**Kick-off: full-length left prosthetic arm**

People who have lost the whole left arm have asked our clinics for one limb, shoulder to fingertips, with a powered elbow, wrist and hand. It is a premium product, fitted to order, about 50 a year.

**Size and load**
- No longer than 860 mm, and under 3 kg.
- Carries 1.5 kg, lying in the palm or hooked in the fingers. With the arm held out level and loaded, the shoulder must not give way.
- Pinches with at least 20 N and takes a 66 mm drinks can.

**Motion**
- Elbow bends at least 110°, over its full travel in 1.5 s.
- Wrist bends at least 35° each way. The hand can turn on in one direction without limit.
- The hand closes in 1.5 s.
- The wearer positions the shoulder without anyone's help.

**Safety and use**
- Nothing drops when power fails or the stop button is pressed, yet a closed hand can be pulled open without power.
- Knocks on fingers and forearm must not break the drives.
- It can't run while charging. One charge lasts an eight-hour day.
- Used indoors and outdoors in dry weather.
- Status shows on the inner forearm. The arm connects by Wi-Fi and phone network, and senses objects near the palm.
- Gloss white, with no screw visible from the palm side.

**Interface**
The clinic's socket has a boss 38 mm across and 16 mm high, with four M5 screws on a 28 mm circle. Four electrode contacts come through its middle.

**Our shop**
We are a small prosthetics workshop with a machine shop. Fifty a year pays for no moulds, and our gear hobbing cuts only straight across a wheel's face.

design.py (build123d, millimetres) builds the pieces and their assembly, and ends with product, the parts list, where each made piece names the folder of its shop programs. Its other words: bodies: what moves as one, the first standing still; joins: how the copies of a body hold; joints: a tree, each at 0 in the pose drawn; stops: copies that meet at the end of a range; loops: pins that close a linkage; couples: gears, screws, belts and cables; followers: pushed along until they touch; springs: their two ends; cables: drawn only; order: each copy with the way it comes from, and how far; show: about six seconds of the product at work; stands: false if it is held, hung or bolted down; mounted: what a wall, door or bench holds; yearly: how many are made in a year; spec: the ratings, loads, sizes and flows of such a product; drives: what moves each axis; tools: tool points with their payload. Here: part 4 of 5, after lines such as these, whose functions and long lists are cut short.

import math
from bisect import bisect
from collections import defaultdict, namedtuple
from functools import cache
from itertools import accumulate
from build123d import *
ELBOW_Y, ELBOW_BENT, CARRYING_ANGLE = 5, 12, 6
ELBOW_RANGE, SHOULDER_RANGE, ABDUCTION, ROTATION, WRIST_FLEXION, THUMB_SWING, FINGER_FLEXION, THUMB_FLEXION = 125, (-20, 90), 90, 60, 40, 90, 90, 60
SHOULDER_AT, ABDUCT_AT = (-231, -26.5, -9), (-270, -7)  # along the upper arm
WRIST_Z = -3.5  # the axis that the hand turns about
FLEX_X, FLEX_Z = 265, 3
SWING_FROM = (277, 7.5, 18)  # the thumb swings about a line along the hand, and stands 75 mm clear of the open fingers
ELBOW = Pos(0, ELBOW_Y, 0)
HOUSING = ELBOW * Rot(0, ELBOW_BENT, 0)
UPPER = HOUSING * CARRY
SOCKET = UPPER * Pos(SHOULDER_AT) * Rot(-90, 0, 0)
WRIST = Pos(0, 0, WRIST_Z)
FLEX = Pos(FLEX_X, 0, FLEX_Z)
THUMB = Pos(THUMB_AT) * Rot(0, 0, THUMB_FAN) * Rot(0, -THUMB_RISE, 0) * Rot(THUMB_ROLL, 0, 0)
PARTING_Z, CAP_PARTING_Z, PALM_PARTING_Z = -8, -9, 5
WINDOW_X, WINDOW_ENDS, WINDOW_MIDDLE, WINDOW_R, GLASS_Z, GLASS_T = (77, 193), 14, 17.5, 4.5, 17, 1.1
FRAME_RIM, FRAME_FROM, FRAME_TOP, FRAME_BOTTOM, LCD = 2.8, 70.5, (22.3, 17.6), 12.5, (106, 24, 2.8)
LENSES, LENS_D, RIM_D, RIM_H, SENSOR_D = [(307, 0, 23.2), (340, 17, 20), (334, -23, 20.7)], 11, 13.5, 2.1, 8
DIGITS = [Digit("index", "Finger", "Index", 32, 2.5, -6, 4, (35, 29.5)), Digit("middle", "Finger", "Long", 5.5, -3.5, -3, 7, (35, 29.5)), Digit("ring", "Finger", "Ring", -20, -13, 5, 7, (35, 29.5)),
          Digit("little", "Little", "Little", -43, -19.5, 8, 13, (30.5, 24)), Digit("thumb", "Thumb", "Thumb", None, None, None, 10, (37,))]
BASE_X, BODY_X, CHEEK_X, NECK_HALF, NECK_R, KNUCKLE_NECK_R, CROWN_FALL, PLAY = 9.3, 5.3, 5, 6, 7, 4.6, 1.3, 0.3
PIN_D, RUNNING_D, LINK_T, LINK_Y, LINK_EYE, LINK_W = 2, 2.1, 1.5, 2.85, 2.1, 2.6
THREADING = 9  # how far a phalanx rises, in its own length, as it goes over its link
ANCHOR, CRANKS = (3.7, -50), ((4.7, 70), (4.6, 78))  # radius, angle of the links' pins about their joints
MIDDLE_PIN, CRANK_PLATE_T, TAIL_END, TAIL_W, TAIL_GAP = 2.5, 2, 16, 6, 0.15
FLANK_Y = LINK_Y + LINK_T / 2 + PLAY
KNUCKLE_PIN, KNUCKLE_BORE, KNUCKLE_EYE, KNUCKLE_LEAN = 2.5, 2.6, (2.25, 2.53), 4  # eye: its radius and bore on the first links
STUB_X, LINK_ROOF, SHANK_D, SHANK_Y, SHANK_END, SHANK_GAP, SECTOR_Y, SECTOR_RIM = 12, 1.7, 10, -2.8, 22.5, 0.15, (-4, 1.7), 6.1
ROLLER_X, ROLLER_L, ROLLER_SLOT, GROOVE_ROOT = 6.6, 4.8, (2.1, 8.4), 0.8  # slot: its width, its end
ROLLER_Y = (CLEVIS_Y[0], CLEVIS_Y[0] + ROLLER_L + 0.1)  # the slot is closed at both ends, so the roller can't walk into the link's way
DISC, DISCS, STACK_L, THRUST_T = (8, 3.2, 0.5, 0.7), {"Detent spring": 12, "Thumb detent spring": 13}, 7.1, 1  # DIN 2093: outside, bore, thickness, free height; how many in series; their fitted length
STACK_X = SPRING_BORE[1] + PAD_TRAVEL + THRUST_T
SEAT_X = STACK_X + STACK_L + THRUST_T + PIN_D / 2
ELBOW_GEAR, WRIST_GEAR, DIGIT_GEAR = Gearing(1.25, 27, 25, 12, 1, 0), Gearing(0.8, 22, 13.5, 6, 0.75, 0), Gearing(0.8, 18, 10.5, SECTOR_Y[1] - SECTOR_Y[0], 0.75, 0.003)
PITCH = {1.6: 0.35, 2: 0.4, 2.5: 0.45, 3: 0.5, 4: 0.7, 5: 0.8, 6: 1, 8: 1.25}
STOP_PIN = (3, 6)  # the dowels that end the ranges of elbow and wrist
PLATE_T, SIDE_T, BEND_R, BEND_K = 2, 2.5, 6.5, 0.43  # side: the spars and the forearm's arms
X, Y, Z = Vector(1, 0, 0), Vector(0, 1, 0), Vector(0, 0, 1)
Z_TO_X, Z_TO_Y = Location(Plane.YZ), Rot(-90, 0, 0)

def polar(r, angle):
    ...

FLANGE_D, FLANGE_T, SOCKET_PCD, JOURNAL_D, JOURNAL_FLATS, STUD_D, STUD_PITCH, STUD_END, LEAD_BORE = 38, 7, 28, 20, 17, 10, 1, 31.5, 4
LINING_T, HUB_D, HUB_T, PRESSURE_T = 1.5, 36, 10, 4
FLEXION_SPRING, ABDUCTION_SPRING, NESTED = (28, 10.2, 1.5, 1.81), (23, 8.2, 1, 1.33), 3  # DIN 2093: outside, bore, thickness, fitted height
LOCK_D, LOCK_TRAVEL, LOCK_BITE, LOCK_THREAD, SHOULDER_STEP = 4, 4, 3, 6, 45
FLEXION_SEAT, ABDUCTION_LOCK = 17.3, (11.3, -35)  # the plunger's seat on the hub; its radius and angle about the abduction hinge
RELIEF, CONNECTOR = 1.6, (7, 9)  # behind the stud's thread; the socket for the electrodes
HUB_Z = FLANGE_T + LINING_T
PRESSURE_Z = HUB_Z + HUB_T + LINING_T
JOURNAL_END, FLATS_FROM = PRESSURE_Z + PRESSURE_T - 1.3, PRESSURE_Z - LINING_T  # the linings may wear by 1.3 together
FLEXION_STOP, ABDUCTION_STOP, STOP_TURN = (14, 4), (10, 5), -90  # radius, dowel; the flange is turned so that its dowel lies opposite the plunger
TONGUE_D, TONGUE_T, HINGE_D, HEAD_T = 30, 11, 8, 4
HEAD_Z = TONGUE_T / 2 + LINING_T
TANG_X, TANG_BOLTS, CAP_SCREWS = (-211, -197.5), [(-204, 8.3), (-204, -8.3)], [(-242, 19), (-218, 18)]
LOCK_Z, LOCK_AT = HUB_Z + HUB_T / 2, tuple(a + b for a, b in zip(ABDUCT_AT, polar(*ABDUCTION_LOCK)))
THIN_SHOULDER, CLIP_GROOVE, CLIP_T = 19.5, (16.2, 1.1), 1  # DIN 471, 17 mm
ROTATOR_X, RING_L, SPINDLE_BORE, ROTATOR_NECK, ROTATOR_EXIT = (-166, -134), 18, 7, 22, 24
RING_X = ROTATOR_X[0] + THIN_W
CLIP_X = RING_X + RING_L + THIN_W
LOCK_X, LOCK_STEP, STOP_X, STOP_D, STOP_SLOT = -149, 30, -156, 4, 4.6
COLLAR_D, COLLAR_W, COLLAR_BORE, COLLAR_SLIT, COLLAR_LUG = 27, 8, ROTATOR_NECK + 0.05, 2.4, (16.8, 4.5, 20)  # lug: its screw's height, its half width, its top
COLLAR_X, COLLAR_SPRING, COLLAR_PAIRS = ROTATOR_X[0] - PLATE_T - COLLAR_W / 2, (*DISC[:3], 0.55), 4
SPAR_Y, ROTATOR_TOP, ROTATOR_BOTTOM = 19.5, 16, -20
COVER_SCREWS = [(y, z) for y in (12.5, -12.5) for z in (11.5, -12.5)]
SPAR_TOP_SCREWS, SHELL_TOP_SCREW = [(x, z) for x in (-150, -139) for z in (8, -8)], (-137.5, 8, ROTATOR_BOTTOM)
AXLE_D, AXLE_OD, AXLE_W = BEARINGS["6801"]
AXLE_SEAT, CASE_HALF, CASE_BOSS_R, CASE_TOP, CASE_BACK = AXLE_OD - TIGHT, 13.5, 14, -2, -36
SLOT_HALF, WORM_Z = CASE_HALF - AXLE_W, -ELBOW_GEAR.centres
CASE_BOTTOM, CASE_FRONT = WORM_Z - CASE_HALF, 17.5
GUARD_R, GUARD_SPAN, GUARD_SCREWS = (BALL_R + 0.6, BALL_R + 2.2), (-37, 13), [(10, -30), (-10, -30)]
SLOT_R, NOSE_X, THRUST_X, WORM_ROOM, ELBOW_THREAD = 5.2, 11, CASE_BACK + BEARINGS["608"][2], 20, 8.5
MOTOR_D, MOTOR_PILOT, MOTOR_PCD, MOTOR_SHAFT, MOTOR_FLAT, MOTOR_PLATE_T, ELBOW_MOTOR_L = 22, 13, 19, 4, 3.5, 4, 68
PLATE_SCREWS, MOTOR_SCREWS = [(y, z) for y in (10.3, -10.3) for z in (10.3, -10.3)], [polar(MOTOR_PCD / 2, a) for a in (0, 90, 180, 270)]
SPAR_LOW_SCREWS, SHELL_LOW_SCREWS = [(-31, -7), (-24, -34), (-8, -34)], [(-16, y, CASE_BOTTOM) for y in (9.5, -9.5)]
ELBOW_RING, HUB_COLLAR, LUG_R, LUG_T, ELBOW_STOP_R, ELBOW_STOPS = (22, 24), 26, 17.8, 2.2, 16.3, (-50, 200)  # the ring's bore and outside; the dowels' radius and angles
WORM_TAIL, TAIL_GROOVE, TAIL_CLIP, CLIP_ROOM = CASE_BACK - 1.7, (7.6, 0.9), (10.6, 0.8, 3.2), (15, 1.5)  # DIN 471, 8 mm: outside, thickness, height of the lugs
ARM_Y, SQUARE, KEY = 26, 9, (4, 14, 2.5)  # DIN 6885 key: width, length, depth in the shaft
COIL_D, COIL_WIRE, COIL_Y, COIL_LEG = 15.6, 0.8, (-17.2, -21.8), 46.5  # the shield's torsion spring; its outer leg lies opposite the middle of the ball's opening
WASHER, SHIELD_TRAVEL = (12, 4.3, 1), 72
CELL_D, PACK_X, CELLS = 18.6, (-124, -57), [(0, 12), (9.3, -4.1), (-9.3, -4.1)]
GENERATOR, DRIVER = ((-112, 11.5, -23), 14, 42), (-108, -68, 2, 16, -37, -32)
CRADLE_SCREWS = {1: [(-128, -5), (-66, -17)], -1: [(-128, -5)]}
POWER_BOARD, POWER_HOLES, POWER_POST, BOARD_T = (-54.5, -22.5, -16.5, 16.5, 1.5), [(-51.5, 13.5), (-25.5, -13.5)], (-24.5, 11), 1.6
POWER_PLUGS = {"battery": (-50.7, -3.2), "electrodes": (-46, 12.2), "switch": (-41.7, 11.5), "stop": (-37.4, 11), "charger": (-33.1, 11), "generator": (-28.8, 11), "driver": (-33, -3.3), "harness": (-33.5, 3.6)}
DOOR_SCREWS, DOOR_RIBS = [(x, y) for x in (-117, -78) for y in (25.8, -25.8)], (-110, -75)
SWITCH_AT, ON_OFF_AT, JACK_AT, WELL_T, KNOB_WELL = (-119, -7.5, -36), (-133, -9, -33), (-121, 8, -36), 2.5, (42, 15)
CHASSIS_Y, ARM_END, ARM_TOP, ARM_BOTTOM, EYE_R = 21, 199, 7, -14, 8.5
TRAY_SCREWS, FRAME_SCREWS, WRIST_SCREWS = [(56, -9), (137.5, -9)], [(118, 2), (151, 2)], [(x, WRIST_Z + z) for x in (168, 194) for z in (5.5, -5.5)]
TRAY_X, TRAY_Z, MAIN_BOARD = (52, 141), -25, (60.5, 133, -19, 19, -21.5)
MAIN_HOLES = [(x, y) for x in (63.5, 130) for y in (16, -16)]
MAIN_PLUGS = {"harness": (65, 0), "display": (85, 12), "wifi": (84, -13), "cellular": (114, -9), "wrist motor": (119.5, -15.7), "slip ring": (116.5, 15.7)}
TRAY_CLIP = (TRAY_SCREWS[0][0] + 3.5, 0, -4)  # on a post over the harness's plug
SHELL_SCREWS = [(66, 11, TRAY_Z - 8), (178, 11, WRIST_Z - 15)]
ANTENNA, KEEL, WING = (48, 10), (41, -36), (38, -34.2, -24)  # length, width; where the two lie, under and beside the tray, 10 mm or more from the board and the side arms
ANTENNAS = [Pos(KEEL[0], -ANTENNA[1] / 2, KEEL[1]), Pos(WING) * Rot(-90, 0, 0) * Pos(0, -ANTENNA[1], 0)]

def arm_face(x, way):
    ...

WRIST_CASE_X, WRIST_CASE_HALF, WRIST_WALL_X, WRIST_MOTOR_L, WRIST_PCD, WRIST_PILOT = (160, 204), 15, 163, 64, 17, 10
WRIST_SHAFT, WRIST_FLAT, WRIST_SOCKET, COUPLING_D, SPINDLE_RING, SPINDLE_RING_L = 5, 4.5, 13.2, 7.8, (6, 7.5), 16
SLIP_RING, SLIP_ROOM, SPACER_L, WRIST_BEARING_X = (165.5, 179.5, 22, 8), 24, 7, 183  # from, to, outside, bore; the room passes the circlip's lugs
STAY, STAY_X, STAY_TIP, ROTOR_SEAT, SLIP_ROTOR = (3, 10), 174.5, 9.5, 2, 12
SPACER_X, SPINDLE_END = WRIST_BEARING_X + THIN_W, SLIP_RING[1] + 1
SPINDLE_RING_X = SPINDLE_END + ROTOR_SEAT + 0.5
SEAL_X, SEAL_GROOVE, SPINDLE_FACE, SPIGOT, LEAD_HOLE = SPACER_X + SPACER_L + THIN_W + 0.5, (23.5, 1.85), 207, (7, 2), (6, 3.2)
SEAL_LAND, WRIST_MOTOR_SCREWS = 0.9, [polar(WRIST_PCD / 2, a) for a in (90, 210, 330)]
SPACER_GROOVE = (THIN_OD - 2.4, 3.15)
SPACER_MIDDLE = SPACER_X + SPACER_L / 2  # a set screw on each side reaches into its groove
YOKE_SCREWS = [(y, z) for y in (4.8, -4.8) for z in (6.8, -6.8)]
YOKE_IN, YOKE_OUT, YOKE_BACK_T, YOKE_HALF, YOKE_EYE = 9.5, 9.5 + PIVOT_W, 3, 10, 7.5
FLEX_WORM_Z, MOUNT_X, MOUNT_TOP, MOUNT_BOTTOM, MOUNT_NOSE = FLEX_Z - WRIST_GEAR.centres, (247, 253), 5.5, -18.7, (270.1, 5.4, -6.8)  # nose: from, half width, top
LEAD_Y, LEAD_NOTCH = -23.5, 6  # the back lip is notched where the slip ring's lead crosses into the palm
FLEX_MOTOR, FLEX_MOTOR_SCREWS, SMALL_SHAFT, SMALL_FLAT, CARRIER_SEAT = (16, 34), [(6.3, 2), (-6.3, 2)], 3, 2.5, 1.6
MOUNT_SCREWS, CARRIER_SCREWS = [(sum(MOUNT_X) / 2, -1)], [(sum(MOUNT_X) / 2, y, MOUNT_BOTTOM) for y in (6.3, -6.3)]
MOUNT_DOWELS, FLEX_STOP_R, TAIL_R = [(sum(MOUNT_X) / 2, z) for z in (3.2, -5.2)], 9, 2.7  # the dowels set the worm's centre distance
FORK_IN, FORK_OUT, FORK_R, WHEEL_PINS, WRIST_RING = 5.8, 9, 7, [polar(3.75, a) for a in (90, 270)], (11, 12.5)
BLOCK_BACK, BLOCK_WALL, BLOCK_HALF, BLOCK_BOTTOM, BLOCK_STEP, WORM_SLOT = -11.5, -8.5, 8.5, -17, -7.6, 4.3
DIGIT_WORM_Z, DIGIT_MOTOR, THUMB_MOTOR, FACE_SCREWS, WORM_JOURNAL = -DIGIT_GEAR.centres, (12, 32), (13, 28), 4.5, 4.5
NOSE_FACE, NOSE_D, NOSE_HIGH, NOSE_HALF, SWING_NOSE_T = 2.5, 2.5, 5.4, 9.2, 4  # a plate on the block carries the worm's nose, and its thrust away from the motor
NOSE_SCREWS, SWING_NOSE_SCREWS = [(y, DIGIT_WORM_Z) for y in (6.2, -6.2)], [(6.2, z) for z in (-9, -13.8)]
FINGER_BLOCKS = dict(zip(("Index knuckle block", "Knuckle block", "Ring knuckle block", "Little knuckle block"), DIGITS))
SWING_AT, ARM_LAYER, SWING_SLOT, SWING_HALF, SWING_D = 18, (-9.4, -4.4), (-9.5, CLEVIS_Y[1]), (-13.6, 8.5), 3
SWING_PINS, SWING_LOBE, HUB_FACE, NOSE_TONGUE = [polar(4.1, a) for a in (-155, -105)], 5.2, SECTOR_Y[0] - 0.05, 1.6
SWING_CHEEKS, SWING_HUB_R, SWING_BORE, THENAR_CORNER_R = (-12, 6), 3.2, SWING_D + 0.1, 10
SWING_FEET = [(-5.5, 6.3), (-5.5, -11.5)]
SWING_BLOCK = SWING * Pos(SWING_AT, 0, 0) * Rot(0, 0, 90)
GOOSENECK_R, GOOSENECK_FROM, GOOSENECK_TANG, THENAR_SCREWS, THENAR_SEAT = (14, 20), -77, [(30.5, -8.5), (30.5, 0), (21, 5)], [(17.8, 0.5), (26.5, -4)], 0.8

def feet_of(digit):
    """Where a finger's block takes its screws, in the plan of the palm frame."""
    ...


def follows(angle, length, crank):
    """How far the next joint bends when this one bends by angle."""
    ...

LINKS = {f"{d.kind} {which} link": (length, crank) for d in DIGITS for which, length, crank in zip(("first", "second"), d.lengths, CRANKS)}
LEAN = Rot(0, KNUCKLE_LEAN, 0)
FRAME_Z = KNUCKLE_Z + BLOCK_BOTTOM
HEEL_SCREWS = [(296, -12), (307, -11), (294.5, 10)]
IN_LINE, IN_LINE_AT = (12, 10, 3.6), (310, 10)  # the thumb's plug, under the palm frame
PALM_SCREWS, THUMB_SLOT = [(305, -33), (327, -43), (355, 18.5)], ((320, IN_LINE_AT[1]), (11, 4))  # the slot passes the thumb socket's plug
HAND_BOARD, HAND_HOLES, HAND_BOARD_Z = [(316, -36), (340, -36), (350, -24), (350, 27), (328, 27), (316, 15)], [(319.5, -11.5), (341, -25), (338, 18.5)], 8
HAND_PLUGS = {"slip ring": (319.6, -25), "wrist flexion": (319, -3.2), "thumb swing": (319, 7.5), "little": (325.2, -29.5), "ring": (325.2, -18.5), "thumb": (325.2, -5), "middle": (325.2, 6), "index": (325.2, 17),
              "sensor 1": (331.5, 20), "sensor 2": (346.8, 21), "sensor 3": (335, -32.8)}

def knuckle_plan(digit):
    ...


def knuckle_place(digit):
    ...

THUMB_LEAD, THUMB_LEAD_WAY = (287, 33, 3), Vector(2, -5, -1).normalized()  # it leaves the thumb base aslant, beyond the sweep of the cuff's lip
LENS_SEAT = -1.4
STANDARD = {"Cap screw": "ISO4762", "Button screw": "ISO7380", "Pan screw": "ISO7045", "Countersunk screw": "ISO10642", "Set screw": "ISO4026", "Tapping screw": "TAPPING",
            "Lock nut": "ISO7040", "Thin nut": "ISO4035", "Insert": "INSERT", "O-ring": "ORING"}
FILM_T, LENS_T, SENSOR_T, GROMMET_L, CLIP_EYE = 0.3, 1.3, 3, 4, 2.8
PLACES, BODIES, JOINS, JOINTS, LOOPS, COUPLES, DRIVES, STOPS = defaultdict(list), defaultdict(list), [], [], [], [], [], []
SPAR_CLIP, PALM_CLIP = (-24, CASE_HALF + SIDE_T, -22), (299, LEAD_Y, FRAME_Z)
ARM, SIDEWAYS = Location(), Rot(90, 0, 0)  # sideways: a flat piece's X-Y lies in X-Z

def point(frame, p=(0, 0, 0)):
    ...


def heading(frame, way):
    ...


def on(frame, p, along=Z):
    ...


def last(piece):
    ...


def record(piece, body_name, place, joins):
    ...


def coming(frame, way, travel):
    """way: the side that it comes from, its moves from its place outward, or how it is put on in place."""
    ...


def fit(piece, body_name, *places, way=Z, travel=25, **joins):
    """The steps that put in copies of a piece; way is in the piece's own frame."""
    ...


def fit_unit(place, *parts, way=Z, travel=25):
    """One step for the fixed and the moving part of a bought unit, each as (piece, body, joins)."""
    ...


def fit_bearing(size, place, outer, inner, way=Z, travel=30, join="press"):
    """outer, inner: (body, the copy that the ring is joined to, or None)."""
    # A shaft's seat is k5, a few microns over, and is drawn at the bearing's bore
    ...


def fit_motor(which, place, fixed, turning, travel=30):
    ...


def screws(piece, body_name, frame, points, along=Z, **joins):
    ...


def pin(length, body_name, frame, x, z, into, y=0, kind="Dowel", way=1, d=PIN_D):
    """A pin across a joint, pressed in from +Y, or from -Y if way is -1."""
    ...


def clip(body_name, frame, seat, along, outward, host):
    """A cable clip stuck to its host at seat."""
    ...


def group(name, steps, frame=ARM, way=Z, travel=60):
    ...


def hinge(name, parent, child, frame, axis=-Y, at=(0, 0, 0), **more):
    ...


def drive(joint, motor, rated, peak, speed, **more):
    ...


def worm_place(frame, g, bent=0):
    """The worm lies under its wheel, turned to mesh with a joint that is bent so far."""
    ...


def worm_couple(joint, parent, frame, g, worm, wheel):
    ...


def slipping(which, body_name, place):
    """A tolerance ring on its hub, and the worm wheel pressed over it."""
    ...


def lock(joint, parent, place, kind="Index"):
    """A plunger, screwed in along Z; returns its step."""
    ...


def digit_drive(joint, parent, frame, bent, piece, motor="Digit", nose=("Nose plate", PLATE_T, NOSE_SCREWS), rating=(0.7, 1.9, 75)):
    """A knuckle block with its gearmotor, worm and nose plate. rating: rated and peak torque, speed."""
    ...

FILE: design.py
def sprung(body_name, frame, spring, phalanx):
    """A knuckle with its detent's pad and springs, which are pressed in while the dowel goes in behind them."""
    along = lambda x: on(frame, (x, SHANK_Y, 0), X)
    steps = fit("Knuckle", body_name, frame, glue=phalanx) + fit("Detent pad", body_name, along(0)) + fit(spring, body_name, along(STACK_X)) + fit("Thrust washer", body_name, along(STACK_X + STACK_L))
    return steps + fit(f"Dowel {PIN_D}x{SHANK_D}", body_name, frame * Pos(SEAT_X, SHANK_Y, -SHANK_D / 2), travel=15, glue=last("Knuckle"))


def digit_frames(digit):
    """The knuckle's frame, then each phalanx's."""
    frames, bent = [knuckle_place(digit), knuckle_place(digit) * Rot(0, -digit.curl, 0)], digit.curl
    for length, crank in zip(digit.lengths, CRANKS):
        bent = follows(bent, length, crank)
        frames.append(frames[-1] * Pos(length, 0, 0) * Rot(0, -bent, 0))
    return frames

def link_place(before, after, length, crank, y):
    (ax, az), (bx, bz) = polar(*ANCHOR), polar(*crank)
    end = (before.inverse() * after * Pos(bx, 0, bz)).position
    turn = math.atan2(end.Z - az, end.X - ax) - math.atan2(bz - az, length + bx - ax)
    return before * Pos(ax, y + LINK_T / 2, az) * Rot(0, -math.degrees(turn), 0) * Pos(-ax, 0, -az) * SIDEWAYS


def phalanges(digit, parent):
    """From the tip inward: each link is pinned to its crank, and the next phalanx is threaded over it."""
    frames, name, kind = digit_frames(digit), digit.name, digit.kind
    count, anchors = len(digit.lengths), [frames[0], frames[1] * Pos(digit.lengths[0], 0, 0)]
    bodies = [parent, f"{name} proximal", *[f"{name} middle"] * (count - 1), f"{name} distal"]
    pieces = [None, f"{kind} proximal phalanx", *[f"{kind} middle phalanx"] * (count - 1), f"{digit.tip} distal phalanx"]
    joint_pin, anchor_pin = (18, 16) if kind == "Little" else (20, 18)
    steps = fit(pieces[-1], bodies[-1], frames[-1])
    for k in reversed(range(count)):
        which, length, crank = ("first", "second")[k], digit.lengths[k], CRANKS[k]
        link_body = f"{name} {which} link"
        steps += fit(f"{kind} {which} link", link_body, link_place(anchors[k], frames[k + 2], length, crank, LINK_Y * (-1) ** k), way=-X, travel=15)
        steps += pin(12, bodies[k + 2], frames[k + 2], *polar(*crank), last(pieces[k + 2]), kind="Knurled pin", way=(-1, 1)[k])
        over = {"way": -(X * length + Z * THREADING).normalized(), "travel": length + 10}
        steps += fit(pieces[k + 1], bodies[k + 1], frames[k + 1], **over)
        steps += pin(joint_pin, bodies[k + 1], frames[k + 1], length, 0, last(pieces[k + 1]), kind="Knurled pin", d=MIDDLE_PIN if k + 1 < count else PIN_D)
        if k:  # the crank plate is bonded in with slip pins through both its bores
            steps += fit("Crank plate", bodies[k + 1], frames[k + 1] * Pos(0, FLANK_Y + TAIL_GAP + CRANK_PLATE_T, 0) * SIDEWAYS, way=-X, travel=TAIL_END + NECK_R, glue=last(pieces[k + 1]))
        if k + 1 < count:
            steps += pin(anchor_pin, bodies[k + 1], anchors[1], *polar(*ANCHOR), last(pieces[k + 1]), kind="Knurled pin")
        LOOPS.append({"between": [link_body, bodies[k]], "at": point(anchors[k] * SIDEWAYS, (*polar(*ANCHOR), 0)), "axis": heading(frames[0], -Y)})
    shank = frames[1] * LEAN
    steps += group(f"{name} knuckle", sprung(bodies[1], shank, "Thumb detent spring" if kind == "Thumb" else "Detent spring", last(pieces[1])), shank, -X, 20)
    steps += fit("Detent roller", bodies[1], shank * Pos(ROLLER_X, (sum(ROLLER_Y) - ROLLER_L) / 2, 0) * Z_TO_Y, way=-X, travel=15)
    steps += fit("Digit sector", bodies[1], frames[1] * SIDEWAYS, way=-X, travel=18)
    hinge(name, parent, bodies[1], frames[0], range=[-digit.curl, (THUMB_FLEXION if kind == "Thumb" else FINGER_FLEXION) - digit.curl])
    for k in range(count):
        hinge(bodies[k + 2], bodies[k + 1], bodies[k + 2], frames[k + 2])
        link_body = f"{name} {('first', 'second')[k]} link"
        hinge(link_body, bodies[k + 2], link_body, frames[k + 2] * SIDEWAYS, Z, (*polar(*CRANKS[k]), 0))
    return steps


def finger(piece, digit):
    frame = knuckle_place(digit)
    steps = digit_drive(digit.name, "palm", frame, digit.curl, piece) + group(f"{digit.name} phalanges", phalanges(digit, "palm"), frame, Z, 25)
    steps += [step for p in ((0, 0), polar(*ANCHOR)) for step in pin(16, "palm", frame, *p, last(piece), d=KNUCKLE_PIN)]
    worm_couple(digit.name, "palm", frame, DIGIT_GEAR, "Digit worm", "Digit sector")
    return group(f"{digit.name} finger", steps, frame) + screws("Countersunk screw M2x6", "palm", knuckle_plan(digit), [(*p, BLOCK_BOTTOM - PLATE_T) for p in feet_of(digit)], -Z)


def thumb_swing():
    steps = digit_drive("thumb swing", "palm", SWING_BLOCK, 0, "Swing block", "Swing", ("Swing nose plate", SWING_NOSE_T, SWING_NOSE_SCREWS), (0.5, 0.75, 78))
    arm = fit("Thumb arm", "thumb base", SWING_BLOCK) + [step for p in SWING_PINS for step in pin(10, "thumb base", SWING_BLOCK, *p, "Thumb arm-1", HUB_FACE, d=KNUCKLE_PIN)]
    arm += fit("Swing sector", "thumb base", SWING_BLOCK * SIDEWAYS, way=-Z, glue=["Dowel 2.5x10-1", "Dowel 2.5x10-2"])
    steps += group("thumb arm", arm, SWING_BLOCK, Z, 30) + pin(18, "palm", SWING_BLOCK, 0, 0, "Swing block-1", sum(SWING_CHEEKS) / 2, d=SWING_D)
    hinge("thumb swing", "palm", "thumb base", SWING_BLOCK, range=[0, THUMB_SWING])
    worm_couple("thumb swing", "palm", SWING_BLOCK, DIGIT_GEAR, "Digit worm", "Swing sector")
    held = zip(("Countersunk screw M2x12", "Pan screw M2x14"), SWING_FEET, (FRAME_Z, FRAME_Z - PLATE_T))
    return group("thumb swing", steps) + [s for piece, p, z in held for s in screws(piece, "palm", SWING_BLOCK, [(*p, z - SWING_FROM[2])], -Z)]


def thumb():
    digit = DIGITS[4]
    driven = digit_drive("thumb", "thumb base", THUMB, digit.curl, "Thumb block", "Thumb", rating=(0.8, 2.2, 50)) + group("thumb phalanges", phalanges(digit, "thumb base"), THUMB, Z, 25)
    steps = fit("Thumb base", "thumb base", THUMB) + group("thumb drive", driven, THUMB, X, 50)
    steps += [step for p in ((0, 0), polar(*ANCHOR)) for step in pin(22, "thumb base", THUMB, *p, ["Thumb block-1", "Thumb base-1"], -0.5, d=KNUCKLE_PIN)]
    worm_couple("thumb", "thumb base", THUMB, DIGIT_GEAR, "Digit worm", "Digit sector")
    return group("thumb", steps, SWING_BLOCK, Vector(1, 0, 1).normalized()) + screws("Button screw M3x10", "thumb base", SWING_BLOCK, [(x, THENAR_SEAT, z) for x, z in THENAR_SCREWS], Y)


def palm():
    under, fork = FRAME_Z - PLATE_T, "Wrist fork-1"
    steps = fit("Palm frame", "palm", Pos(0, 0, under)) + fit("Wrist fork", "palm", ARM) + screws("Pan screw M2.5x8", "palm", ARM, [(*p, under) for p in HEEL_SCREWS], -Z)
    wheel = fit("Wrist hub", "palm", FLEX * SIDEWAYS) + slipping("Wrist", "palm", FLEX * SIDEWAYS)
    steps += group("wrist wheel", wheel, FLEX, -X, 30) + [step for p in WHEEL_PINS for step in pin(18, "palm", FLEX, *p, [fork, "Wrist hub-1"])]
    steps += clip("palm", ARM, PALM_CLIP, X, Z, "Palm frame-1") + thumb_swing() + [step for piece, digit in FINGER_BLOCKS.items() for step in finger(piece, digit)]
    steps += fit("Standoff", "palm", *[Pos(*p, FRAME_Z) for p in HAND_HOLES]) + screws("Pan screw M2x6", "palm", ARM, [(*p, under) for p in HAND_HOLES], -Z)
    steps += fit("In-line socket", "palm", Pos(*IN_LINE_AT, under - IN_LINE[2]), way=-Z, travel=10, glue="Palm frame-1")
    return steps + fit("Hand board", "palm", Pos(0, 0, HAND_BOARD_Z)) + screws("Pan screw M2x6", "palm", ARM, [(*p, HAND_BOARD_Z + BOARD_T) for p in HAND_HOLES])


def hand_covers():
    """They go on last, once the wrist's leads are plugged into the open hand; the thumb is plugged in from the back before that is closed."""
    plate = fit("Palm plate", "palm", ARM)
    for p in LENSES:
        plate += fit("Lens rim", "palm", Pos(p), glue="Palm plate-1") + fit("Lens", "palm", Pos(p) * Pos(0, 0, LENS_SEAT), glue=last("Lens rim"))
        plate += fit("Optical sensor", "palm", Pos(p) * Pos(0, 0, LENS_SEAT - SENSOR_T), way=-Z, travel=8, glue=last("Lens rim"))
    steps = group("palm plate", plate) + thumb() + fit("Hand back", "palm", ARM, way=-Z, travel=40)
    return steps + screws("Tapping screw 2.2x9.5", "palm", ARM, [(*p, FRAME_Z - PLATE_T - 2) for p in PALM_SCREWS], -Z)


def cuff():
    """The wrist spindle with its bearings, the flexion drive, the hand, and the cuff's panels."""
    along, spindle = lambda x: WRIST * Pos(x, 0, 0) * Z_TO_X, "Wrist spindle-1"
    steps = fit("Wrist spindle", "cuff", along(0)) + fit("Spindle tolerance ring", "cuff", along(SPINDLE_RING_X + SPINDLE_RING_L / 2), way=-Z, press=spindle)
    steps += fit("Wrist coupling", "cuff", along(0), way=-Z, press="Spindle tolerance ring-1") + fit("O-ring 23x1.5", "cuff", along(SEAL_X + SEAL_LAND + SEAL_GROOVE[1] / 2), way="opened")
    steps += fit_bearing("6803", along(SPACER_X + SPACER_L), ("forearm", None), ("cuff", spindle), -Z, 40) + fit("Bearing spacer", "forearm", along(SPACER_X), way=-Z, travel=35)
    steps += fit_bearing("6803", along(WRIST_BEARING_X), ("forearm", None), ("cuff", spindle), -Z) + fit("Circlip", "cuff", along(WRIST_BEARING_X - CLIP_T), way="opened")
    steps += fit_unit(along(SLIP_RING[0]), ("Slip ring", "forearm", {}), ("Slip ring rotor", "cuff", {"glue": spindle}), way=-Z)
    steps += fit("Wrist yoke", "cuff", ARM, way=X) + screws("Pan screw M2.5x6", "cuff", WRIST, [(SPINDLE_FACE + YOKE_BACK_T, *p) for p in YOKE_SCREWS], X)
    steps += fit("Lead seal", "cuff", on(WRIST, (SPINDLE_FACE - YOKE_BACK_T, 0, LEAD_HOLE[0]), X), travel=10, press=["Wrist yoke-1", spindle])
    worm = worm_place(FLEX, WRIST_GEAR)
    cradle = fit("Worm cradle", "cuff", ARM)
    for piece, x, way in (("Rear bush", MOUNT_X[1], X), ("Nose bush", MOUNT_NOSE[0], -X)):
        cradle += fit(piece, "cuff", on(ARM, (x, 0, FLEX_WORM_Z), way), travel=6, press="Worm cradle-1")
    cradle += screws("Cap screw M1.6x8", "cuff", worm, [(*p, MOUNT_X[1] - FLEX_X) for p in FLEX_MOTOR_SCREWS])
    cradle += fit("Wrist worm", "wrist flexion worm", worm, way=Y) + fit("Worm shaft", "wrist flexion worm", worm, way=-Z, travel=30)
    cradle += fit_motor("Flexion", worm * Pos(0, 0, MOUNT_X[0] - FLEX_X), "cuff", "wrist flexion worm")
    drive("wrist flexion", "Flexion", 2.5, 3.3, 38)
    steps += group("flexion drive", cradle, ARM, -Z, 30) + [s for way in (1, -1) for p in MOUNT_DOWELS for s in pin(8, "cuff", ARM, *p, ["Wrist yoke-1", "Worm cradle-1"], way * YOKE_IN, way=way)]
    steps += [s for way in (1, -1) for s in screws("Pan screw M2x8", "cuff", ARM, [(x, way * YOKE_OUT, z) for x, z in MOUNT_SCREWS], Y * way)]
    steps += [s for way in (1, -1) for s in fit_bearing("684", on(FLEX, (0, way * YOKE_IN, 0), Y * way), ("cuff", "Wrist yoke-1"), ("palm", None), join="glue")]
    steps += group("palm", palm(), ARM, [Z * 3.5, X * 40])
    # A press fit would take up the small bearings' play, so the pivot is held by a retaining compound that lets go for service.
    steps += fit("Ground pin 4x26", "palm", on(FLEX, (0, -13, 0), Y), travel=34, glue=["Wrist fork-1", "Bearing 684 inner ring-1", "Bearing 684 inner ring-2"])
    steps += [s for way in (1, -1) for s in pin(STOP_PIN[1], "palm", FLEX, -FLEX_STOP_R, 0, "Wrist fork-1", way * (FORK_IN + STOP_PIN[1] / 2), way=way, d=STOP_PIN[0])]
    STOPS.extend({"joint": "wrist flexion", "at": end, "between": [last("Dowel 3x6"), "Wrist yoke-1"]} for end in (-WRIST_FLEXION, WRIST_FLEXION))
    steps += hand_covers()
    hinge("wrist flexion", "cuff", "palm", FLEX, range=[-WRIST_FLEXION, WRIST_FLEXION])
    worm_couple("wrist flexion", "cuff", FLEX, WRIST_GEAR, "Wrist worm", "Wrist wheel")
    steps += fit("Cuff carrier", "cuff", ARM, way=-X, travel=120) + screws("Pan screw M2x4", "cuff", ARM, [(x, y, z - CARRIER_SEAT) for x, y, z in CARRIER_SCREWS], -Z)
    for panel, way in (("front", Z), ("back", -Z), ("outer", Y), ("inner", -Y)):
        steps += fit(f"Cuff {panel} panel", "cuff", ARM, way=way, glue="Cuff carrier-1")
    return steps


def wrist():
    motor = WRIST * Pos(WRIST_CASE_X[0], 0, 0) * Z_TO_X
    steps = fit("Wrist housing", "forearm", WRIST) + fit_motor("Wrist", motor, "forearm", "cuff") + screws("Pan screw M2x6", "forearm", motor, [(*p, WRIST_WALL_X - WRIST_CASE_X[0]) for p in WRIST_MOTOR_SCREWS])
    drive("wrist rotation", "Wrist", 1.4, 1.8, 125, brake=True)
    hinge("wrist rotation", "forearm", "cuff", WRIST, X, (SPACER_X, 0, 0))
    steps += pin(STAY[1], "forearm", WRIST, STAY_X, 0, "Wrist housing-1", STAY_TIP + STAY[1] / 2, d=STAY[0]) + group("hand", cuff(), ARM, X)
    return steps + [step for way in (1, -1) for step in screws("Set screw M3x8", "forearm", WRIST, [(SPACER_MIDDLE, way * (SPACER_GROOVE[0] / 2 + 8), 0)], Y * way)]


def elbow():
    case, axle, along = "Elbow housing-1", "Elbow axle-1", lambda x: HOUSING * Pos(x, 0, WORM_Z) * Z_TO_X
    worm, plate_x = worm_place(HOUSING, ELBOW_GEAR, ELBOW_BENT), CASE_BACK - MOTOR_PLATE_T
    steps = fit("Elbow housing", "upper arm", HOUSING) + fit_bearing("696", along(NOSE_X), ("upper arm", case), ("elbow worm", None), -Z, 60)
    steps += fit("Elbow worm", "elbow worm", worm, way=-Z, travel=60) + fit_bearing("608", along(CASE_BACK), ("upper arm", case), ("elbow worm", "Elbow worm-1"), -Z)
    steps += fit("Worm circlip", "elbow worm", along(CASE_BACK - TAIL_CLIP[1]), way="opened")
    for angle, end in zip(ELBOW_STOPS, (0, ELBOW_RANGE)):
        steps += pin(STOP_PIN[1], "upper arm", HOUSING, *polar(ELBOW_STOP_R, angle), case, -(ELBOW_GEAR.face + STOP_PIN[1]) / 2 - 0.3, way=-1, d=STOP_PIN[0])
        STOPS.append({"joint": "elbow", "at": end - ELBOW_BENT, "between": ["Elbow hub-1", last("Dowel 3x6")]})
    motor = fit("Elbow motor plate", "upper arm", along(plate_x))
    motor += [{"put": [record("Elbow gearmotor", "upper arm", along(plate_x), {}), record("Elbow motor shaft", "elbow worm", worm * Pos(0, 0, plate_x), {})], **coming(HOUSING, -X, 15)}]
    motor += screws("Countersunk screw M2x8", "upper arm", along(CASE_BACK), [(*p, 0) for p in MOTOR_SCREWS])
    steps += group("elbow motor", motor, HOUSING, -X, 20) + screws("Cap screw M3x8", "upper arm", along(plate_x), [(*p, 0) for p in PLATE_SCREWS], -Z)
    steps += group("elbow wheel", fit("Elbow hub", "forearm", ELBOW * SIDEWAYS) + slipping("Elbow", "forearm", ELBOW * SIDEWAYS), HOUSING, Z, 40)
    keyed = fit("Elbow axle", "forearm", ELBOW * Z_TO_Y) + fit("Parallel key", "forearm", ELBOW * Z_TO_Y * Pos(AXLE_D / 2 - KEY[2], 0, 0), way=X, press=axle)
    steps += group("elbow axle", keyed, ARM, Y) + [s for way in (1, -1) for s in fit_bearing("6801", on(ELBOW, (0, way * SLOT_HALF, 0), Y * way), ("upper arm", case), ("forearm", axle))]
    drive("elbow", "Elbow", 10, 10, 110)
    hinge("elbow", "upper arm", "forearm", ELBOW, range=[-ELBOW_BENT, ELBOW_RANGE - ELBOW_BENT])
    worm_couple("elbow", "upper arm", HOUSING, ELBOW_GEAR, "Elbow worm", "Elbow wheel")
    return steps


def rotator():
    along, spindle = lambda x: UPPER * Pos(x, 0, 0) * Z_TO_X, "Rotator spindle-1"
    steps = fit("Rotator spindle", "shoulder head", along(0)) + fit("Friction collar", "upper arm", UPPER, way=X, travel=50) + fit("Rotator cover", "upper arm", along(ROTATOR_X[0] - PLATE_T), travel=40)
    steps += fit_bearing("6803", along(ROTATOR_X[0]), ("upper arm", None), ("shoulder head", spindle), travel=35) + fit("Lock ring", "shoulder head", along(RING_X), travel=30)
    steps += fit_bearing("6803", along(RING_X + RING_L), ("upper arm", None), ("shoulder head", spindle)) + fit("Circlip", "shoulder head", along(CLIP_X), way="opened")
    steps += fit("Rotator housing", "upper arm", UPPER, way=X, travel=40) + screws("Pan screw M2.5x6", "upper arm", UPPER, [(ROTATOR_X[0] - PLATE_T, *p) for p in COVER_SCREWS[::2]], -X)
    (z, half, _), (*_, t, high) = COLLAR_LUG, COLLAR_SPRING
    steps += screws("Pan screw M2.5x14", "upper arm", UPPER, [(COLLAR_X - COLLAR_W / 2, *p) for p in COVER_SCREWS[1::2]], -X)
    for k, way in zip(range(COLLAR_PAIRS), (-1, 1) * COLLAR_PAIRS):
        for nested in (0, t):
            steps += fit("Collar disc spring", "upper arm", on(UPPER, (COLLAR_X, half + k * (t + high) + nested + high * (way < 0), z), Y * way), way=Z * way)
    steps += screws("Button screw M3x16", "upper arm", UPPER, [(COLLAR_X, half + COLLAR_PAIRS * (t + high), z)], Y)
    steps += fit("Dowel 4x12", "shoulder head", UPPER * Pos(STOP_X, 0, SPINDLE_BORE / 2 + 0.1), press=[spindle, "Lock ring-1"])
    hinge("rotator", "shoulder head", "upper arm", UPPER, X, (LOCK_X, 0, 0), range=[-ROTATION, ROTATION], after={"rotator lock": LOCK_TRAVEL}, holds_by=["Plunger pin-2", "Lock ring-1"])
    return steps + lock("rotator", "upper arm", UPPER * Pos(LOCK_X, 0, ROTATOR_BOTTOM))


def shoulder():
    up, pivot = lambda z: SOCKET * Rot(0, 0, STOP_TURN) * Pos(0, 0, z), lambda z: UPPER * Pos(*ABDUCT_AT, z) * Rot(0, 0, 90)
    steps = fit("Socket flange", "socket", up(0)) + fit("Dowel 4x22", "socket", up(JOURNAL_END - 22) * Pos(FLEXION_STOP[0], 0, 0), press="Socket flange-1")
    steps += fit("Electrode socket", "socket", up(0), way=-Z, travel=12, glue="Socket flange-1") + fit("Grommet", "socket", up(STUD_END - GROMMET_L), travel=8, press="Socket flange-1")
    steps += fit("Flexion lining", "socket", up(FLANGE_T), travel=30) + fit("Shoulder yoke", "shoulder yoke", SOCKET, travel=30) + fit("Flexion lining", "socket", up(HUB_Z + HUB_T))
    steps += fit("Pressure plate", "socket", up(PRESSURE_Z)) + fit("Flexion disc spring", "socket", up(PRESSURE_Z + PRESSURE_T)) + fit("Thin nut M10x1", "socket", up(PRESSURE_Z + PRESSURE_T + FLEXION_SPRING[3]))
    steps += fit("Abduction lining", "shoulder head", pivot(TONGUE_T / 2)) + fit("Abduction lining", "shoulder head", pivot(-HEAD_Z), way=-Z)
    outside = HEAD_Z + HEAD_T
    steps += fit("Humeral plate", "shoulder head", UPPER * Pos(0, 0, HEAD_Z)) + fit("Humeral plate", "shoulder head", UPPER * Pos(0, 0, -outside), way=-Z)
    steps += fit("Dowel 5x20", "shoulder head", pivot(-10) * Pos(ABDUCTION_STOP[0], 0, 0), glue="Humeral plate-1")  # it slides in the other plate, so that the two can close on the linings
    over, (*_, t, fitted) = lambda z: on(UPPER, (*ABDUCT_AT, outside + z)), ABDUCTION_SPRING
    steps += fit("Cap screw M8x35", "shoulder head", on(UPPER, (*ABDUCT_AT, -outside), -Z), travel=40) + [s for k in range(NESTED) for s in fit("Abduction disc spring", "shoulder head", over(k * t))]
    steps += fit("Lock nut M8", "shoulder head", over((NESTED - 1) * t + fitted))
    hinge("shoulder flexion", "socket", "shoulder yoke", SOCKET, -Z, range=list(SHOULDER_RANGE), after={"flexion lock": LOCK_TRAVEL}, holds_by=["Plunger pin-1", "Socket flange-1"])
    hinge("abduction", "shoulder yoke", "shoulder head", pivot(0), Z, range=[0, ABDUCTION], after={"abduction lock": LOCK_TRAVEL}, holds_by=["Short plunger pin-1", "Shoulder yoke-1"])
    steps += lock("flexion", "shoulder yoke", on(SOCKET, (0, FLEXION_SEAT, LOCK_Z), -Y)) + lock("abduction", "shoulder head", UPPER * Pos(*LOCK_AT, -outside), "Short")
    steps += group("rotator", rotator(), UPPER, X, 30) + screws("Cap screw M5x30", "shoulder head", UPPER, [(*p, outside) for p in TANG_BOLTS])
    return steps + fit("Lock nut M5", "shoulder head", *[on(UPPER, (*p, -outside), -Z) for p in TANG_BOLTS], travel=12)


def upper_arm():
    """Spars, elbow, battery and power board."""
    cradle, (bx0, bx1, by0, by1, bz) = "Battery cradle-1", POWER_BOARD
    steps = fit("Inner spar", "upper arm", HOUSING, way=-Y) + screws("Button screw M3x6", "upper arm", UPPER, [(x, -SPAR_Y - SIDE_T, z) for x, z in SPAR_TOP_SCREWS], -Y)
    steps += group("elbow", elbow(), HOUSING, Y) + screws("Button screw M3x6", "upper arm", HOUSING, [(x, -CASE_HALF - SIDE_T, z) for x, z in SPAR_LOW_SCREWS], -Y)
    loaded = fit("Battery cradle", "upper arm", UPPER) + fit("Generator", "upper arm", on(UPPER, GENERATOR[0], X), way=-Z, travel=45, glue=cradle) + fit("Elbow driver", "upper arm", UPPER, way=-Z, glue=cradle)
    loaded += fit("Insert M2x3", "upper arm", *[UPPER * Pos(*p, bz) for p in POWER_HOLES], travel=6, press=cradle)
    loaded += fit("Power board", "upper arm", UPPER * Pos(0, 0, bz)) + screws("Pan screw M2x4", "upper arm", UPPER, [(*p, bz + BOARD_T) for p in POWER_HOLES])
    steps += group("cradle", loaded, UPPER, Y) + fit("Outer spar", "upper arm", HOUSING, way=Y, travel=30)
    steps += screws("Button screw M3x6", "upper arm", HOUSING, [(x, CASE_HALF + SIDE_T, z) for x, z in SPAR_LOW_SCREWS], Y) + screws("Button screw M3x6", "upper arm", UPPER, [(x, SPAR_Y + SIDE_T, z) for x, z in SPAR_TOP_SCREWS], Y)
    steps += [s for way, holes in CRADLE_SCREWS.items() for s in screws("Tapping screw 2.9x9.5", "upper arm", UPPER, [(x, way * (SPAR_Y + SIDE_T), z) for x, z in holes], Y * way)]
    return steps + clip("upper arm", HOUSING, SPAR_CLIP, X, Y, "Outer spar-1") + fit("Battery", "upper arm", UPPER, travel=40)


def ball():
    leg = Vector(polar(1, COIL_LEG)[0], 0, polar(1, COIL_LEG)[1])
    steps = fit_unit(on(ELBOW, (0, CASE_HALF + SIDE_T, 0), Y), ("Elbow encoder", "upper arm", {"glue": "Outer spar-1"}), ("Encoder ring", "forearm", {"glue": "Elbow axle-1"}))
    steps += fit("Shield spring", "forearm", ELBOW * Z_TO_Y, way="opened")
    steps += fit("Ball half", "ball", ELBOW * Location(Plane((0, 0, 0), leg, -Y)), travel=35) + fit("Ball half", "ball", ELBOW * Location(Plane((0, 0, 0), leg, Y)), travel=35)
    steps += fit("Elbow guard", "upper arm", HOUSING, way=X) + screws("Pan screw M2.5x6", "upper arm", HOUSING, [(CASE_FRONT + PLATE_T, *p) for p in GUARD_SCREWS], X)
    hinge("shield", "forearm", "ball", ELBOW, range=[-SHIELD_TRAVEL, 0])
    return steps + fit("Shield", "ball", ELBOW, way=leg, glue=["Ball half-1", "Ball half-2"])

def forearm():
    bz, (x0, x1) = MAIN_BOARD[4], WINDOW_X
    steps = fit("Ulna arm", "forearm", ARM, way=-Y) + group("wrist", wrist(), ARM, Y)
    tray = fit("Board tray", "forearm", ARM) + fit("Film antenna", "forearm", *ANTENNAS, way=-Z, glue="Board tray-1")
    tray += fit("Main board", "forearm", Pos(0, 0, bz)) + screws("Tapping screw 2.2x6.5", "forearm", ARM, [(*p, bz + BOARD_T) for p in MAIN_HOLES])
    tray += clip("forearm", ARM, TRAY_CLIP, Z, X, "Board tray-1")
    display = fit("Display frame", "forearm", ARM) + fit("Display glass", "forearm", Pos(0, 0, GLASS_Z - GLASS_T), glue="Display frame-1")
    display += fit("Display", "forearm", Pos((x0 + x1) / 2, 0, GLASS_Z - GLASS_T - LCD[2] / 2), way=-Z, glue="Display glass-1")
    steps += group("board tray", tray, ARM, -Z, 40) + group("display", display, ARM, Z, 40) + fit("Radius arm", "forearm", ARM, way=Y)
    for way in (1, -1):
        end = on(ELBOW, (0, way * (ARM_Y + SIDE_T), 0), Y * way)
        steps += fit("Wide washer", "forearm", end) + screws("Button screw M4x6", "forearm", end, [(0, 0, WASHER[2])])
        steps += fit("Elbow axle cap", "forearm", end * Pos(0, 0, WASHER[2]), glue=last("Wide washer"))
        steps += screws("Button screw M3x6", "forearm", ARM, [(x, way * (CHASSIS_Y + SIDE_T), z) for x, z in WRIST_SCREWS], Y * way)
        steps += screws("Tapping screw 2.9x9.5", "forearm", ARM, [(x, arm_face(x, way) + way * SIDE_T, z) for x, z in TRAY_SCREWS + FRAME_SCREWS], Y * way)
    return steps


def shells():
    back = fit("Rear shell", "upper arm", UPPER)
    for piece, at in (("Stop button", SWITCH_AT), ("Power switch", ON_OFF_AT)):
        back += fit(piece, "upper arm", on(UPPER, at, -Z), way=-Z) + fit("Panel nut", "upper arm", on(UPPER, at, -Z))
    back += fit("Charging socket", "upper arm", on(UPPER, JACK_AT, -Z)) + fit("Thin nut M8x1", "upper arm", UPPER * Pos(JACK_AT) * Pos(0, 0, WELL_T))
    steps = group("rear shell", back, UPPER, -Z) + screws("Button screw M3x6", "upper arm", UPPER, [Vector(SHELL_TOP_SCREW) - Z * 2], -Z)
    steps += screws("Button screw M3x6", "upper arm", HOUSING, [Vector(p) - Z * 2 for p in SHELL_LOW_SCREWS], -Z)
    steps += fit("Biceps panel", "upper arm", UPPER, travel=50) + screws("Tapping screw 2.2x9.5", "upper arm", UPPER, [(*p, PARTING_Z - 3) for p in DOOR_SCREWS], -Z)
    outer = fit("Outer forearm shell", "forearm", ARM) + [s for liner in ("Elbow", "Wrist") for s in fit(f"{liner} seam liner", "forearm", ARM, way=-Y, glue="Outer forearm shell-1")]
    steps += group("outer shell", outer, ARM, Y) + fit("Inner forearm shell", "forearm", ARM, way=-Y, travel=60)
    for (x, y, z), piece in zip(SHELL_SCREWS, ("Tapping screw 2.9x9.5", "Button screw M3x8")):
        steps += screws(piece, "forearm", ARM, [(x, way * y, z - 3) for way in (1, -1)], -Z)
    top = HEAD_Z + HEAD_T
    cap = fit("Shoulder cap", "shoulder head", UPPER) + fit("Insert M3x4", "shoulder head", *[on(UPPER, (*p, top), -Z) for p in CAP_SCREWS], travel=6, press="Shoulder cap-1")
    steps += fit("Spacer", "shoulder head", *[UPPER * Pos(*p, -HEAD_Z) for p in CAP_SCREWS], way=Y) + group("shoulder cap", cap, UPPER) + fit("Cap back", "shoulder head", UPPER, way=-Z, travel=40)
    return steps + screws("Cap screw M3x30", "shoulder head", UPPER, [(*p, -top - 4) for p in CAP_SCREWS], -Z)


ORDER = shoulder() + upper_arm() + ball() + forearm() + shells()


# ---- Cables
# Leads up to 1.3 mm are flat ribbons, given by their thickness: AWG 22 (1.3) for 3 A a wire, AWG 26 to 28 (1) for less. The plugs on the leads' ends aren't drawn
# The elbow harness is four AWG 22 and three AWG 28 wires in a sleeve, the slip ring's rotor lead nine AWG 26 wires in PTFE.
# Leads through closed holes are threaded with their contacts crimped on, and then clicked into their housings.
# Slack lies in loops: 45 mm in the shoulder cap, 40 mm under the palm frame for the thumb. The wrist's leads cross on its axis, and keep out of the sweep of the cuff's edges and lips.
# The harness's loop lies free over the main board, between the spar's clip and the tray's: 188 mm run between the two, and the bent elbow needs 155.
MOTOR_TAIL, SWING_TAIL = ((BLOCK_BACK - length, 0, DIGIT_WORM_Z) for _, length in (DIGIT_MOTOR, THUMB_MOTOR))


def power_plug(plug):
    return *POWER_PLUGS[plug], POWER_BOARD[4] + BOARD_T


def main_plug(plug):
    return *MAIN_PLUGS[plug], MAIN_BOARD[4] + BOARD_T


def hand_plug(plug):
    return *HAND_PLUGS[plug], HAND_BOARD_Z + BOARD_T


def in_line(way):
    return IN_LINE_AT[0] + way * IN_LINE[0] / 2, IN_LINE_AT[1], FRAME_Z - PLATE_T - IN_LINE[2] / 2


def sensor(k):
    return Vector(LENSES[k]) + X * SENSOR_D / 2 + Z * (LENS_SEAT - SENSOR_T + 0.8)


def cable(d, leaves, arrives, *runs):
    """runs: (body, frame, points along the way)."""
    way = [(body_name, Vector(point(frame, p))) for body_name, frame, points in runs for p in points]
    between = [((b - a).normalized() / (b - a).length + (c - b).normalized() / (c - b).length).normalized() for (_, a), (_, b), (_, c) in zip(way, way[1:], way[2:])]
    headings = [heading(runs[0][1], leaves), *between, heading(runs[-1][1], arrives)]
    return {"d": d, "finish": "black rubber", "through": [[body_name, list(p), list(h)] for (body_name, p), h in zip(way, headings)]}


CABLES = [
    cable(1.5, Z, -Z, ("socket", SOCKET, [(0, 0, CONNECTOR[1]), (0, 0, STUD_END - 3), (0, 0, STUD_END)]),
          ("shoulder head", UPPER, [(-231.5, 9, -7.5), (-236.5, 12.5, -2.5), (-250.5, 9, -2), (-262, 14, -3.5), (-261, 23.5, 2), (-251.5, 22, 5.5), (-245.5, 12, 5), (-235, 2.5, 5.5), (-220, 1, 1), (TANG_X[0], 0, 0), (ROTATOR_X[0], 0, 0)]),
          ("upper arm", UPPER, [(CLIP_X, 0, 0), (-131, 3, 3.5), (-128, 8.5, 10), (-119.5, 15, 14), (-90, 14.5, 12), (-62, 14, 11), (-51, 12.5, 11.5), power_plug("electrodes")])),  # electrodes
    cable(1.3, X, -Z, ("upper arm", UPPER, [(PACK_X[1], -6.5, 14), (-51.5, -8, 11), Vector(power_plug("battery")) - Y * 6.25])),  # battery plus
    cable(1.3, X, -Z, ("upper arm", UPPER, [(PACK_X[1], 3, 14), (-51.5, 3, 10.5), Vector(power_plug("battery")) + Y * 6.25])),  # battery minus and thermistor
    cable(1, X, -Z, ("upper arm", UPPER, [(GENERATOR[0][0] + GENERATOR[2], 11.5, -26), (-55.5, 12.5, -27), (-42.5, 18, -23), (-35.5, 21, -4.5), (-35.5, 16, 9), (-30.5, 13, 9), power_plug("generator")])),  # generator
    cable(1, Z, -Z, ("upper arm", UPPER, [Vector(JACK_AT) + Z * 13, (-120, 13.5, -16.5), (-116, 21, -17), (-107, 20.5, -24), (-100, 21, -24), (-84, 20.5, -25), (-76, 20.5, -25), (-58, 21, -25), (-45.5, 22.5, -16), (-41, 20, 4), (-37, 15.5, 9), power_plug("charger")])),  # charger
    cable(1, Y, -Z, ("upper arm", UPPER, [Vector(SWITCH_AT) + Z * 18, (-114, 0, -17), (-100, 2, -16.5), (-80, 2, -16.5), (-62, 4, -17), (-55, 11, -24), (-50.5, 20, -24.5), (-46, 24, -12), (-45.5, 20.5, 3.5), (-41.5, 15.5, 10), power_plug("stop")])),  # stop
    cable(1, -Y, -Z, ("upper arm", UPPER, [Vector(ON_OFF_AT) + Z * 15, (-127.5, -16.5, -19), (-112, -22.5, -23), (-80, -21, -25.5), (-62, -24.5, -21), (-50, -23, -4), (-45, -16, 9), (-44, -4, 15.5), (-44, 6.5, 12), power_plug("switch")])),  # power switch
    cable(1.3, X, -Z, ("upper arm", UPPER, [(DRIVER[1], 8, -34.5), (-56, 12, -32), (-52, 21, -21), (-51, 22.5, 0.5), (-46, 13.5, 12.5), (-38.5, 3, 16), power_plug("driver")])),  # driver
    cable(1.3, -X, X, ("upper arm", HOUSING, [(CASE_BACK - MOTOR_PLATE_T - ELBOW_MOTOR_L, 4, WORM_Z - 6)]),
          ("upper arm", UPPER, [(-115, -3, -30), (-114.5, 3, -31.5), (DRIVER[0], 6, -34.5)])),  # elbow motor and its Hall sensors
    cable(1, -X, -X, ("upper arm", HOUSING, [(-11, 16.5, -7), (-23.5, 18.5, -15), (-33, 17, -21)]), ("upper arm", UPPER, [(-49, 13.5, -34.5), (-58, 13, -35), (DRIVER[1], 13, -34.5)])),  # elbow encoder
    cable(3.5, (Z - X).normalized(), -Z, ("upper arm", UPPER, [power_plug("harness"), (-44, 8.5, 10.5), (-52, 17.5, 7.5)]),
          ("upper arm", HOUSING, [(-50, 29, -12), (-39, 22, -22.5), Vector(SPAR_CLIP) + Y * CLIP_EYE, (-11, 20.5, -22)]), ("forearm", ELBOW, [(-1, 26.5, -20), (19, 22, -22.5)]),
          ("forearm", ARM, [(37.5, 19.5, -14.5), (56, 19, -14), (72, 23, -14), (87, 18.5, -10), (93, 2.5, 0), (85, -4.5, 8.5), (72.5, -4.5, 10), (63.5, -1, 1.5), Vector(TRAY_CLIP) + X * CLIP_EYE, main_plug("harness")])),  # harness
    cable(0.3, -Z, -Z, ("forearm", ARM, [(103, 10, GLASS_Z - GLASS_T - LCD[2]), (102, 15, 0), (97, 14, -12), (88, 12.3, -15.5), main_plug("display")])),  # display
    cable(0.8, Z, -X, ("forearm", ARM, [main_plug("wifi"), (85, -17, -14.5), (88, -23, -17), (92, -30, -18.5), (WING[0] + ANTENNA[0], WING[1] - FILM_T / 2, WING[2] + ANTENNA[1] / 2)])),  # wifi
    cable(0.8, Z, -X, ("forearm", ARM, [main_plug("cellular"), (112, -13, -15.5), (108, -20, -17), (103, -22, -24), (98, -13, -30), (94, -3, -35), (KEEL[0] + ANTENNA[0], 0, KEEL[1] - FILM_T / 2)])),  # cellular
    cable(1, -X, -Z, ("forearm", ARM, [(WRIST_CASE_X[0] - WRIST_MOTOR_L, -6, WRIST_Z), (91, -10.5, -4.5), (96, -17, -6), (108, -15.5, -7.5), (116, -15.5, -11), main_plug("wrist motor")])),  # wrist motor and brake
    cable(1, -X, -Z, ("forearm", ARM, [(SLIP_RING[0], 0, WRIST_Z - 9.5), (160, 0.5, -17), (156.5, 1.5, -21), (148, 5, -19), (138, 8, -16.5), (128, 12, -12), (120, 15.5, -10.5), main_plug("slip ring")])),  # slip ring stator
    cable(2.9, X, (X - Z).normalized(), ("cuff", ARM, [(SPINDLE_END + ROTOR_SEAT, 0, WRIST_Z + LEAD_HOLE[0]), (SPINDLE_FACE - 6, 0, WRIST_Z + LEAD_HOLE[0]), (SPINDLE_FACE + 5, 0, WRIST_Z + LEAD_HOLE[0]), (227, 0, 2.5), (239.5, -9.5, 9.5), (248, -18, 9), (FLEX_X, -22.5, FLEX_Z)]),
          ("palm", ARM, [(287, LEAD_Y, -3.5), Vector(PALM_CLIP) + Z * CLIP_EYE, (310.5, -19.5, -4.8), (316.5, -8, -3.5), (313.5, 1, 7.5), (307.5, -5.5, 18), (308.5, -19, 18), hand_plug("slip ring")])),  # slip ring rotor
    cable(1, Z, -Z, ("cuff", ARM, [(218, 4, FLEX_WORM_Z + 7), (226, 1.5, 4.5), (239.5, -9, 12), (251.5, -15.5, 8.5), (FLEX_X, -15.5, FLEX_Z)]),
          ("palm", ARM, [(278, -14.5, 2.2), (284, -13.5, 2.5), (287, -13, 6), (288, -12, 11.5), (294.5, -9, 17.5), (313, -4, 18), hand_plug("wrist flexion")])),  # flexion motor
    cable(1, -X, -Z, ("palm", SWING_BLOCK, [SWING_TAIL]), ("palm", ARM, [(298, -37.5, 9.5), (301, -34, 18), (302, -18, 18.5), (310, 3.5, 16), (315, 7, 16), hand_plug("thumb swing")])),  # thumb swing motor
    *[cable(0.8, THUMB_LEAD_WAY, X, ("thumb base", beside, [THUMB_LEAD, Vector(THUMB_LEAD) + THUMB_LEAD_WAY * 12]),
            ("palm", beside, [(292.5, 18.2, -2.5), (292, 18.8, -9.5), (291.5, 12, -14), (290.5, 0, -14), (296.5, -9.5, -13.5), (307.5, -10, -12.5), (306.5, -2, -15.5), (297.5, 3, -15.5), (296.5, 6.5, -13), in_line(-1)])) for beside in (Pos(0.3, 0, 0.3), Pos(-0.3, 0, -0.3))],  # thumb motor, and its encoder
    cable(1, X, -Z, ("palm", ARM, [in_line(1), (320.5, 10, -7.5), (318.5, 9, 0), (314.5, 6, 5), (315, -2, 16), (321, -6, 17), hand_plug("thumb")])),  # thumb socket
    cable(1, -X, -Z, ("palm", knuckle_place(DIGITS[0]), [MOTOR_TAIL]), ("palm", ARM, [(319, 24.5, -0.5), (316.5, 15.5, 0.5), (313, 11, 7), (317, 13, 15.5), hand_plug("index")])),  # index motor
    cable(1, -X, -Z, ("palm", knuckle_place(DIGITS[1]), [MOTOR_TAIL]), ("palm", ARM, [(318, 5, 0), (311.5, 3.5, 8), (318, 2, 16.5), hand_plug("middle")])),  # middle motor
    cable(1, -X, -Z, ("palm", knuckle_place(DIGITS[2]), [MOTOR_TAIL]), ("palm", ARM, [(319, -7, 1), (313, -10, 8), (320.5, -13, 16), hand_plug("ring")])),  # ring motor
    cable(1, -X, -Z, ("palm", knuckle_place(DIGITS[3]), [MOTOR_TAIL]), ("palm", ARM, [(310.5, -26, 3), (311, -31, 12), (320.5, -33, 18.5), hand_plug("little")])),  # little motor
    cable(0.6, X, -Z, ("palm", ARM, [sensor(0), (320, 5, 18), (329, 15, 15.5), hand_plug("sensor 1")])),  # sensor 1
    cable(0.6, X, -Z, ("palm", ARM, [sensor(1), (347.5, 19, 15), hand_plug("sensor 2")])),  # sensor 2
    cable(0.6, X, -Z, ("palm", ARM, [sensor(2), (342, -27, 16), (338, -32, 14.5), hand_plug("sensor 3")])),  # sensor 3
]


# ---- What each piece is
YEARLY, PAYLOAD, VOLTS = 50, 1.5, 11.1
AMPS = {"elbow": 6, "wrist rotation": 0.85, "brake": 0.09, "wrist flexion": 1, "finger": 0.94, "thumb": 0.75, "thumb swing": 0.45, "logic": 0.25}  # the drivers' limits; logic: at the battery
AMPS["hand"] = AMPS["wrist flexion"] + 4 * AMPS["finger"] + AMPS["thumb"] + AMPS["thumb swing"]
AMPS["harness"] = max(AMPS["hand"], AMPS["hand"] - AMPS["wrist flexion"] + AMPS["wrist rotation"] + AMPS["brake"])  # while the hand grips, the wrist's two motors run in turn
MASS = 2400
WHITE, DARK = "gloss white paint", "black plastic"
MADE = {
    ("PA12", WHITE): ["Shoulder cap", "Cap back", "Biceps panel", "Rear shell", "Shield", "Outer forearm shell", "Inner forearm shell", "Display frame", "Cuff front panel", "Cuff back panel",
                      "Cuff outer panel", "Cuff inner panel", "Palm plate", "Hand back", "Thumb base", "Elbow axle cap", *[piece for piece in PLACES if piece.endswith("phalanx")]],
    ("PA12", DARK): ["Elbow guard", "Battery cradle", "Board tray", "Elbow seam liner", "Wrist seam liner", "Cuff carrier"],
    ("aluminium 7075-T6", "aluminium"): ["Socket flange", "Shoulder yoke", "Humeral plate", "Rotator spindle", "Elbow housing", "Wrist spindle", "Wrist yoke", "Worm cradle", "Wrist fork", "Palm frame",
                                         *FINGER_BLOCKS, "Thumb block", "Swing block", "Thumb arm", "Nose plate", "Swing nose plate"],
    ("aluminium 6061-T6", "aluminium"): ["Rotator housing", "Elbow motor plate", "Wrist housing", "Bearing spacer"],
    ("aluminium 6061-T6", "polished aluminium"): ["Ball half"],
    ("aluminium 5052-H32", "aluminium"): ["Rotator cover"],
    ("aluminium 5052-H32", "black anodised aluminium"): ["Outer spar", "Inner spar"],
    ("aluminium 6061-T6", "black anodised aluminium"): ["Radius arm", "Ulna arm"],
    ("stainless steel 303", "stainless steel"): ["Lock ring", "Elbow axle", "Elbow hub", "Wrist hub", "Lens rim"],
    ("stainless steel 304", "stainless steel"): ["Pressure plate"],
    ("stainless spring steel 301", WHITE): [*LINKS, "Crank plate"],
    ("stainless spring steel 301", "stainless steel"): ["Shield spring"],
    ("alloy steel 42CrMo4", "steel"): ["Elbow worm", "Digit worm", "Swing sector", "Detent pad", "Worm shaft", "Wrist coupling"],
    ("alloy steel 42CrMo4", WHITE): ["Knuckle", "Digit sector"],  # painted only where they show
    ("case-hardening steel 16MnCr5", "steel"): ["Wrist worm"],
    ("phosphor bronze", "bronze"): ["Friction collar", "Wrist wheel"],
    ("phenolic laminate", "brown plastic"): ["Flexion lining", "Abduction lining"],
    ("FR4", "green plastic"): ["Power board", "Main board", "Hand board"],
}
MOTORS = {"Elbow": ("brushless planetary gear motor 22 x 68, 12 V 60 W, 29:1, 0.9 N m, with Hall sensors", 150), "Wrist": ("planetary gear motor 22 x 64, 12 V 6 W, 300:1, 1.4 N m (2.5 for moments), shaft 5 x 17, with encoder and 1 W power-off brake", 115),
          "Flexion": ("planetary gear motor 16 x 34, 12 V 6 W, 100:1, 0.36 N m, shaft 3 x 4.5, with encoder", 30),
          "Digit": ("coreless planetary gear motor 12 x 32, 12 V 4 W, 64:1, 245 rpm, 0.32 N m at 0.94 A, with encoder", 17),
          "Thumb": ("coreless planetary gear motor 13 x 28, 12 V 3 W, 100:1, 165 rpm, 0.37 N m at 0.75 A, with encoder", 17),
          "Swing": ("coreless planetary gear motor 13 x 28, 12 V 3 W, 64:1, 258 rpm, 0.24 N m at 0.75 A, with encoder", 17)}
PINS = {"Dowel": "hardened dowel pin ISO 8734 {} m6 x {}", "Ground pin": "hardened ground pin {} e7 x {}", "Knurled pin": "hardened hinge pin {} x {}, knurled at one end"}


def thread(male, d, start, end, pitch=None):
    return {"male": male, "d": d, "pitch": pitch or PITCH[d], "from": list(start), "to": list(end)}


def unit(name, grams, material, finish, **more):
    return {"bought": name, "grams": grams, "material": material, "finish": finish, **more}


def standard(piece):
    kind, _, size = piece.rpartition(" ")
    return {"bought": f"BEARING {piece.split()[1]}" if piece.startswith("Bearing") else f"{STANDARD[kind]} {size}"}


PIECES = {piece: {"folder": piece.lower().replace(" ", "_"), "material": material, "finish": finish} for (material, finish), pieces in MADE.items() for piece in pieces}
